Our dealers keep asking for a short double-acting air cylinder that mounts by its nose, for clamps, gates and ejectors on packaging and assembly machines. We sell only through industrial distributors. They hand one over the counter when an old one wears out, so it has to fit what is already on the machine. Figure on 3,000 a year, and I'd like it to cost us no more than $25 to make.

Bore is 1 1/2 in, stroke 1 in. It runs on 100 psi (6.9 bar), is rated to 250 psi (17.2 bar), and nothing may let go below three times that. At 100 psi it must lift 53 kg, pushing or pulling, with the load on the customer's own guide. Top speed is 400 mm/s. The customer's plate is 1/8 in thick with a 3/4 in hole, clamped by a 3/4-16 UNF nut that we supply. The rod end is 7/16-20 UNF with at least 16 mm of thread, and both ports are 1/8 NPT. Retracted, it must measure 5 1/2 in (139.7 mm) from rear face to rod tip, because the machines are laid out for that. Apart from the air fittings, the body has to go into a 45 mm round pocket. Keep it under 400 g with the nut. It lives indoors in damp, oily air at 0 to 60 °C.

We have the usual shop for this trade: saws, presses, CNC mills and lathes, grinding and honing, and an assembly bench with a leak tester. Outside we can get castings, extrusions, mouldings, sheet metal, plating, anodising and printing, and the seal, bearing and fastener houses deliver from stock.

---

**What 53 kg and 250 psi ask for**

1. **Forces.** The 38.1 mm bore has an area of π/4 × 38.1² = 1,140 mm². An 11.1 mm rod leaves 1,043 mm² on the front side. At 6.9 bar that gives 787 N out and 720 N in. The load weighs 53 × 9.81 = 520 N, so it uses 66% of the push and 72% of the pull. The rest covers friction and acceleration. At 17.2 bar the structure sees 1,961 N out and 1,795 N in.

2. **Holding the ends on.** Tie rods are the usual answer, but even M4 rods touching a 39.6 mm tube reach 39.6 + 2 × 4 = 47.6 mm, which misses the 45 mm pocket. Screwed caps would fit, but they need a thicker tube and four fine threads. Dealers replace a worn cylinder, so I pay for neither. The tube is rolled into a groove in each cap and never opened again.

3. **Tube.** Stainless 304 keeps the bore clean in damp air without plating. With a 0.75 mm wall, the hoop stress is 1.72 × 38.1 / (2 × 0.75) = 44 MPa. At three times the pressure it is 131 MPa, below the yield of about 205 MPa. Each groove is 1 mm deep, and the full wall hooks behind a 60° flank. I estimate about 8 kN to spread it, four times the thrust at 17.2 bar. That needs a burst test.

4. **Aluminium caps and piston.** In 6061-T6 these three weigh about 170 g. In steel they would weigh 170 × 7.85 / 2.7 = 494 g, over the whole limit.

**Fitting everything into 139.7 mm**

5. **Length budget.** The rear cap stands 12 mm behind the tube, the tube is 64 mm long and the head 24 mm. The rod tip stands 39.7 mm ahead of the mounting face. That last length is filled by a 14.3 mm nose, a 0.4 mm ramp, 6 mm of wrench flats and 19 mm of thread.

6. **Bearing inside the nose.** The plate and nut need the nose anyway, so the rod bushing goes inside it. Behind the mounting face, its 9.7 mm seat would push the rod seal and the port back by at least 7 mm, and the length is fixed. A thin-walled 7/16 × 1/2 in sleeve leaves 2.2 mm of aluminium under the thread root. A 9/16 in sleeve would leave about 1.4 mm.

7. **Nut torque.** At 35 N m the clamp force is about 35 / (0.2 × 0.01905) = 9.2 kN, well above the 1,961 N that pulls on the nose. Over the 103 mm² under the thread that is 89 MPa, before torsion. A 19 mm pilot centres the plate.

8. **Ports.** The front port enters the side of the head 16 mm behind the mounting face, just behind the rod seal. Its drilling meets an 18.5 mm airway round the rod. The rear port lies on the axis, so the rear cap needs no cross drilling. Its 22.2 mm boss gives the thread length for less weight than a full-width cap.

**Starting and stopping at the ends**

9. **Starting.** A 26 mm hub on each piston face lands on the cap. If it sealed there, air would first reach only the airway's 19.5 mm mouth, less the rod: 202 mm², or 139 N at 6.9 bar. That won't lift 520 N. A slot 33 mm long, 4 mm wide and 1.5 mm deep across each cap carries air past the hub.

10. **Stopping.** The stops are metal on metal. Two 3 mm rubber pads between the stop faces would lengthen the cylinder to 145.7 mm, and air cushions add valves and seals that eat into the $25. The cost is a low stop energy, estimated at 0.07 J.

**Piston and rod**

11. **Sealing both ways.** Two nitrile U-cups sit back to back, each open toward its own chamber. The piston is 19.6 mm over its hubs: the 45 mm between the cap faces, less the stroke. It has 0.2 mm of play in the bore and is the rod's second support.

12. **Joining them.** The rod screws into the piston to a shoulder on a 5/16-24 stud. The shoulder bears on 37 mm², so the push gives 1,961 / 37 = 53 MPa. A 3/8-24 stud would leave only 15 mm². In the pull, the stud's 6.6 mm relief sees 1,795 / 34.2 = 52 MPa, before tightening. Resin seals the thread, and the rod's thin hollow tail is flared into the piston so that it can't unscrew.

13. **Rod material.** 304 resists the damp and flares cold. Free-machining 303 cuts faster, but its sulphur makes a thin flare readier to split.

**Making 3,000 a year**

A casting die at, say, $15,000 would add $5 to each head in the first year, a fifth of the cost aim. So the metal pieces are cut from stock.

- Front head and rear cap: turned from bar, ports drilled and taper-threaded, slots milled. The head's nose, bushing seat and spigot are cut in one chucking to keep them concentric.
- Piston: turned. Its outside, socket and thread share one chucking.
- Rod: ground bar, ends turned and threaded, tail drilled, flats milled.
- Tube: sawn from drawn stock, faced, bored, honed and ground outside. Boring first removes the scatter of the drawn bore, so honing has little to take off.
- Labels: die cut, polyester for the product data and paper for the dealer's barcode, which has to last only until the sale.
- Bought: bushing, three U-cups, two O-rings, jam nut and vinyl thread protector.

There is no wiring. The customer's 5/2 valve, tubing and exhaust throttles connect at the two ports.

**Assembly, with nothing reachable afterwards**

1. Press the bushing into the nose and size its bore.
2. Push the rod cup up the airway until it snaps in behind its ridge. Fit the O-rings.
3. Screw the rod into the piston with resin, flare the tail, then stretch on the piston cups and grease them.
4. Pass the rod through the head with a 0.1 mm sleeve over its thread and flats, to spare the seal.
5. Slide on the straight tube through a tapered guide, then the rear cap. Clamp the stack and check the stroke.
6. Roll both tube ends, cycle the cylinder and leak-test each port.
7. Add the labels, nut and protector.

Service means replacement.

**Check against the brief**

- Bore and stroke: met, 38.1 and 25.4 mm.
- Lifting 53 kg: met on the move, 787 N out and 720 N in against 520 N. To be tested at the start of the pull: if no air gets between hub and cap, (1,043 - 206) × 0.69 = 578 N is left, less seal friction. If that takes more than 58 N, the hub must get narrower.
- 400 mm/s: to be tested with a customer's valve. Missed with the full load: 53 kg at that speed carries 4.2 J, against about 0.07 J at the stops. Such a load needs throttling to about 50 mm/s, or shock absorbers on its guide. This stays open until you say whether customers can do either; if not, the cylinder needs cushions.
- Three times 250 psi: to be tested, above all at the rolled joints.
- Plate, nut, rod thread and ports: met. The 19 mm pilot enters the 19.05 mm hole, plate and nut take 3.2 + 10.7 = 13.9 mm of the 14.3 mm nose, and the rod has 19 mm of thread against 16. Both 1/8 NPT ports are threaded 9 mm deep, where a fitting needs 7.
- Length: met, 139.7 mm. The protector adds 3.8 mm until it is pulled off.
- 45 mm pocket: met, 39.6 mm and under 40 mm over the labels.
- Mass under 400 g: about 330 g by estimate, to be weighed.
- Temperature: met, since nitrile seals suit about -20 to 90 °C. Damp: to be tested, because the aluminium is bare.
- $25: not costed. Shop times and supplier prices must be added up before release. The rolled body, the plain stops and the lack of casting dies serve it.

Weak spots still open: there is no rod wiper and no wear band, so dirt and side load shorten its life. I need to know from you how dirty the machines are; dusty ones call for a wiper. The thin bushing must be confirmed with a supplier. The nose won't forgive a nut tightened far beyond 35 N m, least of all an oiled one: it yields at about 84 N m dry and 66 oiled. The torque must be printed on the product label, which is still blank.

design.py (build123d, millimetres) builds the pieces and their assembly, and ends with product, the parts list, where each made piece names the folder of its shop programs. Its other words: bodies: what moves as one, the first standing still; joins: how the copies of a body hold; joints: a tree, each at 0 in the pose drawn; loose: taken away before the rest moves; stops: copies that meet at the end of a range; order: each copy with the way it comes from, and how far; show: about six seconds of the product at work; stands: false if it is held, hung or bolted down; mounted: what a wall, door or bench holds; set: formed after fitting; carries: the load of its use; yearly: how many are made in a year; spec: the ratings, loads, sizes and flows of such a product; drives: what moves each axis; tools: tool points with their payload.

FILE: design.py
"""Round-body air cylinder, 1 1/2 in bore by 1 in stroke, double acting, nose mounted.

Every piece but the O-ring, which lies round its Z axis, lies along its own X axis. In the product x = 0 is the mounting face, and the rod is retracted.
"""

import math

from build123d import *


INCH = 25.4

# The cylinder
BORE = 1.5 * INCH
ROD_D = 11.1
STROKE = 1 * INCH
LENGTH = 5.5 * INCH  # rear face to retracted tip
BODY_D = 39.6
WALL = (BODY_D - BORE) / 2
CORNER = 1.2  # chamfer at both ends of the body
EDGE = 0.3  # broken edges
LEAD = 0.5  # lead-in of bores
WORKING_BAR = 6.9  # 100 psi
RATED_BAR = 17.2  # 250 psi

# Threads: major diameter and pitch
NOSE_D, NOSE_PITCH = 3 / 4 * INCH, INCH / 16  # 3/4-16 UNF
ROD_END_D, ROD_PITCH = 10.9, INCH / 20  # 7/16-20 UNF-2A, whose crests may be 10.87 to 11.08
STUD_D, STUD_PITCH = 5 / 16 * INCH, INCH / 24  # 5/16-24 UNF, which leaves the rod a shoulder wide enough for aluminium
PORT_D, PORT_PITCH = 10.24, INCH / 27  # 1/8-27 NPT, at the mouth, which is its gauge plane

# Both ports, to ASME B1.20.1: a fitting is hand-tight 4.1 deep, and wrench-tight by 7
PORT_TAPER = 1 / 16  # on the diameter
PORT_DRILL = 8.7
PORT_DEPTH = 9
PORT_MOUTH = 11

# Tube, and the rolled joint at each of its ends
TUBE_L = 64
NECK_DEPTH = 1
NECK_LAND = 2.7
NECK_ANGLE = 60  # the full wall hooks behind this flank, and holds four times the thrust at the highest pressure
NECK_ROOT_R, NECK_CREST_R = 1.1, 0.5  # on the tube's inner side
TUBE_LEAD, TUBE_LEAD_L = 0.3, 0.8  # opens the mouth as wide as the O-rings
SHOULDER_EDGE = 0.1  # leaves a flat ring 0.35 wide under the straight tube's end, which sets the stroke
NECK_D = BORE - 2 * NECK_DEPTH

# Spigot of both caps
SPIGOT_D, SPIGOT_L = BORE - 0.05, 9.5
SPIGOT_LEAD_L = 1.2
ORING_BORE, ORING_CORD = 35.5, 1.5
ORING_AT = 5.8  # from the shoulder
ORING_GROOVE_D, ORING_GROOVE_W = 35.7, 2
SLOT_L, SLOT_W, SLOT_DEPTH = 33, 4, 1.5  # lets air past the piston's hub

# Front head
HEAD_L = 24
PORT_AT = 16  # behind the mounting face
NOSE_L = 14.3
NOSE_CHAMFER = 1
PILOT_D, PILOT_L = 19, 1.2  # centres in the 3/4 in hole of a bracket
PILOT_ANGLE = 30  # lead-in from the relief's floor, which lifts the bracket onto the pilot
NOSE_RELIEF_D, NOSE_RELIEF_R = 17, 0.6
NOSE_RELIEF_W = 3.2
SEAT_D, SEAT_L = INCH / 2, 9.7  # the bushing's seat, H7; it ends ahead of the relief
THROAT_D = 11.5  # backs the rod cup's heel
GLAND_D, GLAND_W = 17.5, 4  # groove for a 7/16 x 11/16 in U-cup
GLAND_AT = 2.5  # behind the mounting face
RIDGE_D, RIDGE_L, RIDGE_ANGLE = 16, 0.7, 20  # the rod cup is pushed up this ramp, and snaps in behind the ridge
AIRWAY_D = 18.5  # wider than the rod cup, which passes the port's edge untouched

# Rear cap
FLANGE_L = 5.5
BOSS_D, BOSS_L = 22.2, 6.5
RECESS_D, RECESS_L = 20, 7  # clears the rod's staked end, and spreads the air

# Piston
PISTON_D = BORE - 0.2
PISTON_L = TUBE_L - 2 * SPIGOT_L - STROKE
HUB_D, HUB_L = 26, 0.8  # lands on the caps
LAND_L = 2.2
GROOVE_D, GROOVE_W = 28.6, 5.3  # for 1 1/8 x 1 1/2 in U-cups
GROOVE_EDGE = 0.2  # spares the cups' lips
SOCKET_D, SOCKET_L = ROD_D + 0.04, 3  # centres the piston on the rod
COUNTERSINK_D = 9.5  # 90 degrees, for the rod's staked end
GROOVES_AT = (HUB_L + LAND_L, PISTON_L - HUB_L - LAND_L - GROOVE_W)

# Rod
ROD_THREAD_L = 19
TIP_CHAMFER = 0.8
ROD_RAMP_L = 0.4  # behind the flats, from the thread's diameter up to the rod's
FLATS_AF, FLATS_L = 9.5, 6  # for a 3/8 in wrench
FLATS_TURN = 25
STUD_RELIEF_D, STUD_RELIEF_W = 6.6, 2
TAIL_D, TAIL_BORE = 6.5, 5.5  # a thin hollow tail, which passes the piston's thread
TAIL_FLOOR, DRILL_ANGLE = 0.7, 140  # its bore runs this far into the stud, and ends in the drill's point
STAKE_D = 9  # the tail, flared into the piston's countersink
STUD_L = PISTON_L - SOCKET_L - (COUNTERSINK_D - TAIL_D) / 2
STUD_CHAMFER = (STUD_D - TAIL_D) / 2

# Bought parts
BUSHING_BORE, BUSHING_D, BUSHING_L = ROD_D + 0.05, SEAT_D + 0.04, 3 / 8 * INCH  # the bore as it is sized after pressing
BUSHING_EDGE = 0.2
PISTON_CUP_L, ROD_CUP_L = 3 / 16 * INCH, INCH / 8
HEEL_GAP = 0.1  # a piston cup floats in its groove; pressure pushes its heel toward the middle land
LIP_FLARE = 0.08  # of a cup's section: how far each free lip stands past what it seals on
NUT_AF, NUT_L = 1.125 * INCH, 10.7  # ASME B18.2.2 jam nut, tightened to 35 N m; the nose yields at 84 dry and 66 oiled
NUT_GAP, NUT_TURN = 0.9, 14
NUT_COUNTERSINK = 0.9
PROTECTOR_D, PROTECTOR_L, PROTECTOR_R = 13.6, 16.5, 5
PROTECTOR_GRIP = 12.7

# Labels: length, width round the tube, and where the middle lies (x, degrees from the top)
LABEL_T, LABEL_R = 0.1, 2.5
ADHESIVE = 0.03
PRODUCT_LABEL, PRODUCT_LABEL_AT = (34, 21.5), (-53.5, 5)
BARCODE_LABEL, BARCODE_LABEL_AT = (44.5, 25.4), (-51, 84)
LABEL_SEAT_R = BODY_D / 2 + ADHESIVE

# Stations along the product
AXIS_Z = BODY_D / 2
CAP_X = -HEAD_L - TUBE_L  # the rear cap's shoulder
REAR_X = CAP_X - FLANGE_L - BOSS_L
TIP_X = REAR_X + LENGTH
PISTON_X = CAP_X + SPIGOT_L  # the piston's rear hub
SHOULDER_X = PISTON_X + PISTON_L - SOCKET_L  # the rod's shoulder
ROD_L = TIP_X - SHOULDER_X
ROD_END_L = ROD_THREAD_L + FLATS_L
NOSE_THREAD_X = PILOT_L + NOSE_RELIEF_W
INNER_FACE_X = -HEAD_L - SPIGOT_L  # the front head's stop for the piston
RIDGE_X = -GLAND_AT - GLAND_W - RIDGE_L  # the top of its ramp
FORWARD, BACK = [1, 0, 0], [-1, 0, 0]

# Output, in newtons
PISTON_AREA = math.pi / 4 * BORE**2
PUSH = round(PISTON_AREA * WORKING_BAR / 10)
PEAK_PUSH = round(PISTON_AREA * RATED_BAR / 10)
PEAK_PULL = round((PISTON_AREA - math.pi / 4 * ROD_D**2) * RATED_BAR / 10)


def ramp(small_d, large_d, angle):
    """The length of a cone between two diameters, whose side stands at that angle to the axis."""
    return (large_d - small_d) / 2 / math.tan(math.radians(angle))


def neck_flank(d):
    """How far from a cap's shoulder the flank of the rolling groove reaches the diameter d."""
    return NECK_LAND + ramp(NECK_D, d, NECK_ANGLE)


# Outlines are corners (x, radius), with a third number where the corner is rounded.
SPIGOT_OUTLINE = [
    (SPIGOT_L, SPIGOT_D / 2 - LEAD),
    (SPIGOT_L - SPIGOT_LEAD_L, SPIGOT_D / 2),
    (neck_flank(SPIGOT_D), SPIGOT_D / 2, NECK_CREST_R),
    (NECK_LAND, NECK_D / 2, NECK_ROOT_R),
    (0, NECK_D / 2),
]
NOSE_OUTLINE = [
    (NOSE_L, NOSE_D / 2 - NOSE_CHAMFER),
    (NOSE_L - NOSE_CHAMFER, NOSE_D / 2),
    (NOSE_THREAD_X, NOSE_D / 2),
    (NOSE_THREAD_X - ramp(NOSE_RELIEF_D, NOSE_D, 45), NOSE_RELIEF_D / 2, NOSE_RELIEF_R),
    (PILOT_L + ramp(NOSE_RELIEF_D, PILOT_D, PILOT_ANGLE), NOSE_RELIEF_D / 2, NOSE_RELIEF_R),
    (PILOT_L, PILOT_D / 2),
    (0, PILOT_D / 2),
]
AIRWAY_OUTLINE = [
    (INNER_FACE_X, AIRWAY_D / 2 + LEAD),
    (INNER_FACE_X + LEAD, AIRWAY_D / 2),
    (RIDGE_X - ramp(RIDGE_D, AIRWAY_D, RIDGE_ANGLE), AIRWAY_D / 2),
    (RIDGE_X, RIDGE_D / 2),
    (-GLAND_AT, RIDGE_D / 2),
]


def section(corners):
    """Half section of a round piece."""
    with BuildSketch() as sketch:
        Polygon(*[corner[:2] for corner in corners], align=None)
        for x, r, radius in (corner for corner in corners if len(corner) == 3):
            fillet(sketch.vertices().sort_by_distance((x, r, 0))[0], radius)
    return sketch.sketch


def band(x0, x1, d0, d1):
    """Half section of a groove, bore or step, from x0 to x1 and between two diameters."""
    return section([(x0, d0 / 2), (x1, d0 / 2), (x1, d1 / 2), (x0, d1 / 2)])


def rim(part, x, d):
    """The circular edge of diameter d at x."""
    circles = part.edges().filter_by(GeomType.CIRCLE)
    return circles.filter_by(lambda edge: abs(edge.arc_center.X - x) < 0.001 and abs(2 * edge.radius - d) < 0.001)


def spigot():
    """A cap's spigot, from its shoulder toward +X: rolling groove, O-ring groove and air slot."""
    with BuildPart() as plug:
        revolve(section([(0, 0), (SPIGOT_L, 0), *SPIGOT_OUTLINE]), Axis.X)
        groove = band(ORING_AT - ORING_GROOVE_W / 2, ORING_AT + ORING_GROOVE_W / 2, ORING_GROOVE_D, BODY_D)
        revolve(groove, Axis.X, mode=Mode.SUBTRACT)
        with BuildSketch(Plane.YZ.offset(SPIGOT_L)):
            SlotOverall(SLOT_L, SLOT_W)
        extrude(amount=-SLOT_DEPTH, mode=Mode.SUBTRACT)
    return plug.part


def port(through):
    """The room of a 1/8 NPT port, from its mouth toward -Z: drilling, tapered thread and countersink."""
    with BuildPart() as room:
        down = (Align.CENTER, Align.CENTER, Align.MAX)
        Cylinder(PORT_DRILL / 2, through, align=down)
        Cone((PORT_D - PORT_TAPER * PORT_DEPTH) / 2, PORT_D / 2, PORT_DEPTH, align=down)
        Cone(PORT_DRILL / 2, PORT_MOUTH / 2, (PORT_MOUTH - PORT_DRILL) / 2, align=down)
    return room.part


def make_front_head():
    """Origin: the middle of the mounting face."""
    with BuildPart() as head:
        revolve(band(-HEAD_L, 0, 0, BODY_D), Axis.X)
        chamfer(rim(head, 0, BODY_D), CORNER)
        chamfer(rim(head, -HEAD_L, BODY_D), SHOULDER_EDGE)
        with Locations(Location((-HEAD_L, 0, 0), (0, 0, 180))):
            add(spigot())
        # Nose: thread, relief, lead-in and pilot
        revolve(section([(0, 0), (NOSE_L, 0), *NOSE_OUTLINE]), Axis.X)
        # The rod's way: bushing seat, throat, cup groove, ridge and airway
        revolve(band(NOSE_L - SEAT_L, NOSE_L, 0, SEAT_D), Axis.X, mode=Mode.SUBTRACT)
        chamfer(rim(head, NOSE_L, SEAT_D), EDGE)
        revolve(band(-GLAND_AT, NOSE_L - SEAT_L, 0, THROAT_D), Axis.X, mode=Mode.SUBTRACT)
        revolve(band(-GLAND_AT - GLAND_W, -GLAND_AT, 0, GLAND_D), Axis.X, mode=Mode.SUBTRACT)
        revolve(section([(-GLAND_AT, 0), (INNER_FACE_X, 0), *AIRWAY_OUTLINE]), Axis.X, mode=Mode.SUBTRACT)
        with Locations((-PORT_AT, 0, BODY_D / 2)):
            add(port(BODY_D / 2), mode=Mode.SUBTRACT)
    return head.part


def make_rear_cap():
    """Origin: the middle of the shoulder that the tube stops on."""
    rear = -FLANGE_L - BOSS_L
    with BuildPart() as cap:
        revolve(band(-FLANGE_L, 0, 0, BODY_D), Axis.X)
        chamfer(rim(cap, -FLANGE_L, BODY_D), CORNER)
        chamfer(rim(cap, 0, BODY_D), SHOULDER_EDGE)
        revolve(band(rear, -FLANGE_L, 0, BOSS_D), Axis.X)
        chamfer(rim(cap, rear, BOSS_D), LEAD)
        add(spigot())
        floor = SPIGOT_L - RECESS_L
        recess = [(floor, 0), (floor, RECESS_D / 2), (SPIGOT_L - LEAD, RECESS_D / 2), (SPIGOT_L, RECESS_D / 2 + LEAD), (SPIGOT_L, 0)]
        revolve(section(recess), Axis.X, mode=Mode.SUBTRACT)
        # Rear port, in the middle of the boss
        with Locations(Location((rear, 0, 0), (0, -90, 0))):
            add(port(SPIGOT_L - rear), mode=Mode.SUBTRACT)
    return cap.part


def make_tube():
    """With both ends rolled down into the caps' grooves. Origin: its middle."""
    shift = WALL * math.tan(math.radians(NECK_ANGLE / 2))
    inner = [(0, NECK_D / 2 + TUBE_LEAD), (TUBE_LEAD_L, NECK_D / 2), (NECK_LAND, NECK_D / 2, NECK_ROOT_R), (neck_flank(BORE), BORE / 2, NECK_CREST_R)]
    outer = [(neck_flank(BORE) - shift, BODY_D / 2, NECK_CREST_R + WALL), (NECK_LAND - shift, NECK_D / 2 + WALL, NECK_ROOT_R - WALL), (0, NECK_D / 2 + WALL)]
    rear_end = [(s - TUBE_L / 2, *rest) for s, *rest in outer + inner]
    front_end = [(-x, *rest) for x, *rest in reversed(rear_end)]
    with BuildPart() as tube:
        revolve(section(rear_end + front_end), Axis.X)
    return tube.part


def make_tube_blank():
    """The straight tube, as it goes onto the caps."""
    end = [(TUBE_L / 2, BODY_D / 2), (TUBE_L / 2, BORE / 2 + TUBE_LEAD), (TUBE_L / 2 - TUBE_LEAD_L, BORE / 2)]
    with BuildPart() as tube:
        revolve(section(end + [(-x, r) for x, r in reversed(end)]), Axis.X)
    return tube.part


def make_piston():
    """Origin: the middle of the rear hub's face."""
    with BuildPart() as piston:
        revolve(band(HUB_L, PISTON_L - HUB_L, 0, PISTON_D), Axis.X)
        chamfer(piston.edges().filter_by(GeomType.CIRCLE), LEAD)
        revolve(band(0, PISTON_L, 0, HUB_D), Axis.X)
        for x in GROOVES_AT:
            revolve(band(x, x + GROOVE_W, GROOVE_D, BORE), Axis.X, mode=Mode.SUBTRACT)
            chamfer(rim(piston, x, PISTON_D) + rim(piston, x + GROOVE_W, PISTON_D), GROOVE_EDGE)
        revolve(band(0, PISTON_L, 0, STUD_D), Axis.X, mode=Mode.SUBTRACT)
        chamfer(rim(piston, 0, STUD_D), (COUNTERSINK_D - STUD_D) / 2)
        revolve(band(PISTON_L - SOCKET_L, PISTON_L, 0, SOCKET_D), Axis.X, mode=Mode.SUBTRACT)
        chamfer(rim(piston, PISTON_L, SOCKET_D), LEAD)
    return piston.part


def rod_shank():
    """The rod from its tip to the end of the piston's thread. Origin: the middle of its shoulder."""
    with BuildPart() as rod:
        step = ROD_L - ROD_END_L
        revolve(section([(0, 0), (ROD_L, 0), (ROD_L, ROD_END_D / 2), (step, ROD_END_D / 2), (step - ROD_RAMP_L, ROD_D / 2), (0, ROD_D / 2)]), Axis.X)
        chamfer(rim(rod, ROD_L, ROD_END_D), TIP_CHAMFER)
        chamfer(rim(rod, 0, ROD_D), EDGE)
        revolve(band(-STUD_RELIEF_W, 0, 0, STUD_RELIEF_D), Axis.X)
        revolve(band(-STUD_L, -STUD_RELIEF_W, 0, STUD_D), Axis.X)
        chamfer(rim(rod, -STUD_L, STUD_D), STUD_CHAMFER)
        floor = TAIL_FLOOR - STUD_L
        drilling = [(-STUD_L, 0), (floor + ramp(0, TAIL_BORE, DRILL_ANGLE / 2), 0), (floor, TAIL_BORE / 2), (-STUD_L, TAIL_BORE / 2)]
        revolve(section(drilling), Axis.X, mode=Mode.SUBTRACT)
        with Locations(*[(step + FLATS_L / 2, side * (FLATS_AF + ROD_D) / 2, 0) for side in (1, -1)]):
            Box(FLATS_L, ROD_D, ROD_D, mode=Mode.SUBTRACT)
    return rod.part


def make_rod():
    """With its hollow tail staked: flared at 45 degrees into the piston's countersink."""
    wall, end = (TAIL_D - TAIL_BORE) / 2, -STUD_L - ramp(TAIL_D, STAKE_D, 45)
    across, bend = wall * math.sin(math.radians(45)), wall * math.tan(math.radians(45 / 2))
    flare = [(-STUD_L, TAIL_BORE / 2), (-STUD_L, TAIL_D / 2), (end, STAKE_D / 2), (end - across, STAKE_D / 2 - across), (-STUD_L - bend, TAIL_BORE / 2)]
    with BuildPart() as rod:
        add(rod_shank())
        revolve(section(flare), Axis.X)
    return rod.part


def tail_length():
    """The straight tail that has the flare's volume."""
    return round((make_rod().volume - rod_shank().volume) / (math.pi / 4 * (TAIL_D**2 - TAIL_BORE**2)), 1)


def make_rod_blank():
    """The rod as it is screwed into the piston."""
    with BuildPart() as rod:
        add(rod_shank())
        revolve(band(-STUD_L - tail_length(), -STUD_L, TAIL_BORE, TAIL_D), Axis.X)
    return rod.part


def make_bushing():
    with BuildPart() as bushing:
        revolve(band(0, BUSHING_L, BUSHING_BORE, BUSHING_D), Axis.X)
        chamfer(bushing.edges().filter_by(GeomType.CIRCLE), BUSHING_EDGE)
    return bushing.part


def u_cup(inner_d, outer_d, length):
    """A U-cup between two diameters, as moulded: its heel on x = 0, its lips toward +X."""
    middle, width = (inner_d + outer_d) / 4, (outer_d - inner_d) / 2
    heel, lip, mouth, root = 0.46 * width, (0.5 + LIP_FLARE) * width, 0.3 * width, 0.12 * width
    side = [(0, heel), (0.85 * length, lip), (length, lip - LIP_FLARE * width), (length, mouth), (0.4 * length, root, 0.8 * root)]
    with BuildPart() as cup:
        revolve(section([(x, middle + r, *rest) for x, r, *rest in side] + [(x, middle - r, *rest) for x, r, *rest in reversed(side)]), Axis.X)
    return cup.part


def make_piston_cup():
    return u_cup(GROOVE_D, BORE, PISTON_CUP_L)


def make_rod_cup():
    return u_cup(ROD_D, GLAND_D, ROD_CUP_L)


def make_cap_o_ring():
    with BuildPart() as ring:
        Torus((ORING_BORE + ORING_CORD) / 2, ORING_CORD / 2)
    return ring.part


def make_mounting_nut():
    """Chamfered at 30 degrees and countersunk on both faces."""
    face_r, bore_r = 0.48 * NUT_AF, NOSE_D / 2
    corner_r = NUT_AF / math.sqrt(3) + EDGE
    drop = (corner_r - face_r) * math.tan(math.radians(30))
    half = [(NUT_COUNTERSINK, bore_r), (0, bore_r + NUT_COUNTERSINK), (0, face_r), (drop, corner_r)]
    with BuildPart() as nut:
        with BuildSketch(Plane.YZ):
            RegularPolygon(NUT_AF / 2, 6, major_radius=False, rotation=30)
        extrude(amount=NUT_L)
        revolve(section(half + [(NUT_L - x, r) for x, r in reversed(half)]), Axis.X, mode=Mode.INTERSECT)
    return nut.part


def make_thread_protector():
    """A dipped vinyl cap, as it sits on the thread. Origin: its mouth."""
    wall = (PROTECTOR_D - ROD_END_D) / 2
    outside = [(0, PROTECTOR_D / 2, EDGE), (PROTECTOR_L, PROTECTOR_D / 2, PROTECTOR_R), (PROTECTOR_L, 0)]
    inside = [(PROTECTOR_L - wall, 0), (PROTECTOR_L - wall, ROD_END_D / 2, PROTECTOR_R - wall), (0, ROD_END_D / 2, EDGE)]
    with BuildPart() as protector:
        revolve(section(outside + inside), Axis.X)
    return protector.part


def label(length, width):
    """A blank label as it lies on top of the tube. Origin: on the tube's axis, under its middle."""
    radius = LABEL_SEAT_R + LABEL_T / 2
    chord, corners_apart = (2 * radius * math.sin(arc / radius / 2) for arc in (width, width - 2 * LABEL_R))
    with BuildPart() as sticker:
        revolve(band(-length / 2, length / 2, 2 * LABEL_SEAT_R, 2 * (LABEL_SEAT_R + LABEL_T)), Axis.X)
        with BuildSketch():
            Rectangle(length, corners_apart)
            Rectangle(length - 2 * LABEL_R, chord)
            with GridLocations(length - 2 * LABEL_R, corners_apart, 2, 2):
                Ellipse(LABEL_R, (chord - corners_apart) / 2)
        extrude(amount=BODY_D, mode=Mode.INTERSECT)
    return sticker.part


def make_product_label():
    return label(*PRODUCT_LABEL)


def make_barcode_label():
    return label(*BARCODE_LABEL)


def on_axis(x, turn=0, reverse=False):
    """A place on the centre line, turned about it, and end for end if reversed."""
    return Location((x, 0, AXIS_Z), (turn, 0, 180 if reverse else 0))


def thread(male, d, pitch, start, end):
    """A thread along a piece's X axis."""
    return {"male": male, "d": d, "pitch": pitch, "from": [start, 0, 0], "to": [end, 0, 0]}


if __name__ == "__main__":
    piston_cup, o_ring = make_piston_cup(), make_cap_o_ring()
    assembly = Compound(children=[
        on_axis(0) * make_front_head(),  # Front head-1
        on_axis(CAP_X + TUBE_L / 2) * make_tube(),  # Tube-1
        on_axis(CAP_X) * make_rear_cap(),  # Rear cap-1
        Location((-HEAD_L - ORING_AT, 0, AXIS_Z), (0, 90, 0)) * o_ring,  # Cap O-ring-1
        Location((CAP_X + ORING_AT, 0, AXIS_Z), (0, 90, 0)) * o_ring,  # Cap O-ring-2
        on_axis(NOSE_L - SEAT_L) * make_bushing(),  # Bushing-1
        on_axis(-GLAND_AT, reverse=True) * make_rod_cup(),  # Rod cup-1
        on_axis(SHOULDER_X, FLATS_TURN) * make_rod(),  # Rod-1
        on_axis(PISTON_X) * make_piston(),  # Piston-1
        on_axis(PISTON_X + GROOVES_AT[0] + GROOVE_W - HEEL_GAP, reverse=True) * piston_cup,  # Piston cup-1
        on_axis(PISTON_X + GROOVES_AT[1] + HEEL_GAP) * piston_cup,  # Piston cup-2
        on_axis(NUT_GAP, NUT_TURN) * make_mounting_nut(),  # Mounting nut-1
        on_axis(TIP_X - PROTECTOR_GRIP) * make_thread_protector(),  # Thread protector-1
        on_axis(*PRODUCT_LABEL_AT) * make_product_label(),  # Product label-1
        on_axis(*BARCODE_LABEL_AT) * make_barcode_label(),  # Barcode label-1
    ])

product = {
    "name": "Air cylinder, 1 1/2 in bore x 1 in stroke, nose mount",
    "yearly": 3000,
    "pieces": {
        "Front head": {"folder": "front_head", "material": "aluminium 6061-T6", "finish": "aluminium",
                       "threads": [thread(True, NOSE_D, NOSE_PITCH, NOSE_THREAD_X, NOSE_L),
                                   {"male": False, "d": PORT_D, "pitch": PORT_PITCH, "from": [-PORT_AT, 0, BODY_D / 2], "to": [-PORT_AT, 0, BODY_D / 2 - PORT_DEPTH]}]},
        "Rear cap": {"folder": "rear_cap", "material": "aluminium 6061-T6", "finish": "aluminium",
                     "threads": [thread(False, PORT_D, PORT_PITCH, REAR_X - CAP_X, REAR_X - CAP_X + PORT_DEPTH)]},
        "Tube": {"folder": "tube", "material": "stainless steel 304", "finish": "stainless steel", "set": True},
        "Piston": {"folder": "piston", "material": "aluminium 6061-T6", "finish": "aluminium",
                   "threads": [thread(False, STUD_D, STUD_PITCH, 0, PISTON_L - SOCKET_L)]},
        "Rod": {"folder": "rod", "material": "stainless steel 304", "finish": "stainless steel", "set": True,
                "threads": [thread(True, STUD_D, STUD_PITCH, -STUD_L, -STUD_RELIEF_W), thread(True, ROD_END_D, ROD_PITCH, ROD_L - ROD_THREAD_L, ROD_L)]},
        "Product label": {"folder": "product_label", "material": "PET", "finish": "white plastic"},
        "Barcode label": {"folder": "barcode_label", "material": "card", "finish": "#efe8d2 paper"},  # self-adhesive paper
        "Bushing": {"bought": "oil-filled sintered bronze sleeve bushing, thin wall, 7/16 x 1/2 x 3/8 in", "material": "sintered bronze", "finish": "bronze", "grams": 1.9},
        "Piston cup": {"bought": "U-cup lip seal 1 1/8 x 1 1/2 x 3/16 in, NBR 80", "material": "rubber NBR", "finish": "black rubber", "grams": 2},
        "Rod cup": {"bought": "U-cup lip seal 7/16 x 11/16 x 1/8 in, NBR 80", "material": "rubber NBR", "finish": "black rubber", "grams": 0.4},
        "Cap O-ring": {"bought": f"ORING {ORING_BORE}x{ORING_CORD}", "material": "rubber NBR"},
        "Mounting nut": {"bought": "hex jam nut 3/4-16 UNF, ASME B18.2.2, zinc plated", "material": "cold-heading steel C10C", "finish": "zinc steel", "grams": 34,
                         "threads": [thread(False, NOSE_D, NOSE_PITCH, NUT_COUNTERSINK, NUT_L - NUT_COUNTERSINK)]},
        # Soft vinyl, sold undersize and stretched over the thread, which it grips; drawn at the thread's size
        "Thread protector": {"bought": "round vinyl cap for a 7/16 in thread", "material": "PVC", "finish": "#55565e plastic", "grams": 1},
    },
    "bodies": {
        "barrel": ["Front head-1", "Tube-1", "Rear cap-1"],
        "rod": ["Rod-1", "Piston-1", "Piston cup-1", "Piston cup-2"],
        "protector": ["Thread protector-1"],
    },
    "joins": [
        ["Bushing-1", "Front head-1", "press"],
        # A roller turns each end of the tube down into its cap's groove, all round
        ["Tube-1", "Front head-1", "crimp"],
        ["Tube-1", "Rear cap-1", "crimp"],
        ["Rod-1", "Piston-1", "glue"],  # anaerobic resin in the thread, which seals it; the thread and shoulder carry the load
        ["Rod-1", "Piston-1", "stake"],
        ["Product label-1", "Tube-1", "glue"],
        ["Barcode label-1", "Tube-1", "glue"],
    ],
    "joints": [
        # Air drives the stroke. Piston and rod are round, so they also spin freely, without end.
        {"name": "rod", "type": "turn-slide", "on": "barrel", "moves": "rod", "at": [0, 0, AXIS_Z], "axis": FORWARD, "range": {"slide": [0, STROKE]}},
        # The protector is pulled off before use.
        {"name": "uncap", "type": "slide", "on": "rod", "moves": "protector", "at": [TIP_X, 0, AXIS_Z], "axis": FORWARD, "range": [0, 45], "loose": True},
    ],
    # Metal on metal, as on every cylinder of this kind without the optional bumpers or cushions. The caps stop 0.07 J, so top speed and
    # full payload are separate limits: 0.75 kg at 400 mm/s, or 53 kg throttled to 50 mm/s. Beyond that the host's guide has the shock absorbers.
    "stops": [
        {"joint": "rod.slide", "at": 0, "between": ["Piston-1", "Rear cap-1"]},
        {"joint": "rod.slide", "at": STROKE, "between": ["Piston-1", "Front head-1"]},
    ],
    # Supply: filtered air from the host's 5/2 valve. The rear port extends the rod, the front port retracts it. Nothing is electric.
    # Rated is the push at the working pressure and peak that at the highest; the pull is 8% less
    "drives": [{"joint": "rod.slide", "by": ["Tube-1", "Piston-1"], "rated": PUSH, "peak": PEAK_PUSH, "speed": 400, "brake": False}],
    # The payload acts along the rod and runs on a guide of its own; its weight is two thirds of the push
    "tools": [{"on": "Rod-1", "at": [TIP_X, 0, AXIS_Z], "payload_kg": 53}],
    "order": [
        {"put": ["Front head-1"]},
        {"put": ["Bushing-1"], "from": FORWARD, "travel": 20},  # pressed to its shoulder, then sized with a burnishing pin
        {"put": ["Rod cup-1"], "from": BACK, "travel": 40},  # heel first on a plunger, straight up the ramp until it snaps in behind the ridge
        {"put": ["Cap O-ring-1"], "from": BACK, "travel": 15},
        {"group": "piston rod", "steps": [
            {"put": ["Piston-1"]},
            {"put": ["Rod-1"], "from": FORWARD, "travel": 30},  # screwed in to 4 N m; a cone then flares the tail with about 4 kN, the piston standing on its front hub
            {"put": ["Piston cup-1"], "from": BACK, "travel": 20},  # both cups are stretched over the lands on a cone
            {"put": ["Piston cup-2"], "from": FORWARD, "travel": 115},
        ]},
        # Greased. A sleeve with a wall of 0.1 covers thread and flats, flush with the rod, so it passes cup and bushing and comes off in front.
        {"put": ["@piston rod"], "from": BACK, "travel": 80},
        {"put": ["Tube-1"], "from": BACK, "travel": 70},  # still straight, to the head's shoulder; a split tapered guide closes the rear cup's lip
        {"group": "rear end", "steps": [
            {"put": ["Rear cap-1"]},
            {"put": ["Cap O-ring-2"], "from": FORWARD, "travel": 15},
        ]},
        {"put": ["@rear end"], "from": BACK, "travel": 20},  # then both ends of the tube are rolled
        {"put": ["Product label-1"], "from": [0, 0, 1], "travel": 15},
        {"put": ["Barcode label-1"], "from": [0, -1, 0], "travel": 15},
        {"put": ["Mounting nut-1"], "from": FORWARD, "travel": 45},
        {"put": ["Thread protector-1"], "from": FORWARD, "travel": 20},
    ],
    "show": [
        {"move": {"uncap": 45}, "seconds": 1},
        {"move": {"rod.slide": STROKE}, "seconds": 1.2},
        {"move": {"rod.turn": 180}, "seconds": 0.8},
        {"move": {"rod.slide": 0}, "seconds": 1.2},
        {"move": {"rod.slide": STROKE}, "seconds": 0.5},
        {"move": {"rod.slide": 0}, "seconds": 0.5},
        {"move": {"uncap": 0}, "seconds": 0.8},
    ],
    "stands": False,
    "mounted": ["Front head-1"],  # the nut clamps the host's bracket against the mounting face
    "carries": [{"on": ["Rod-1"], "newtons": PEAK_PUSH, "way": BACK}, {"on": ["Rod-1"], "newtons": PEAK_PULL, "way": FORWARD}],
    "spec": {
        "size": [LENGTH + PROTECTOR_L - PROTECTOR_GRIP, BODY_D, BODY_D],
        "grams": 330,
        "mates": [["Front head-1", "1/8 NPT"], ["Rear cap-1", "1/8 NPT"], ["Front head-1", "3/4-16"], ["Rod-1", "7/16-20"]],
        "loads": [{"in": "Tube-1", "bar": RATED_BAR}, {"joint": "rod.slide", "newtons": PEAK_PUSH}],
        "flows": [
            {"of": "air", "bar": RATED_BAR, "in": [REAR_X + 2, 0, AXIS_Z], "out": [PISTON_X + HUB_L / 2, 0, AXIS_Z + (HUB_D + PISTON_D) / 4]},
            {"of": "air", "bar": RATED_BAR, "in": [-PORT_AT, 0, BODY_D - 2], "out": [-HEAD_L - SPIGOT_L - STROKE / 2, 0, AXIS_Z + HUB_D / 2]},
        ],
    },
}
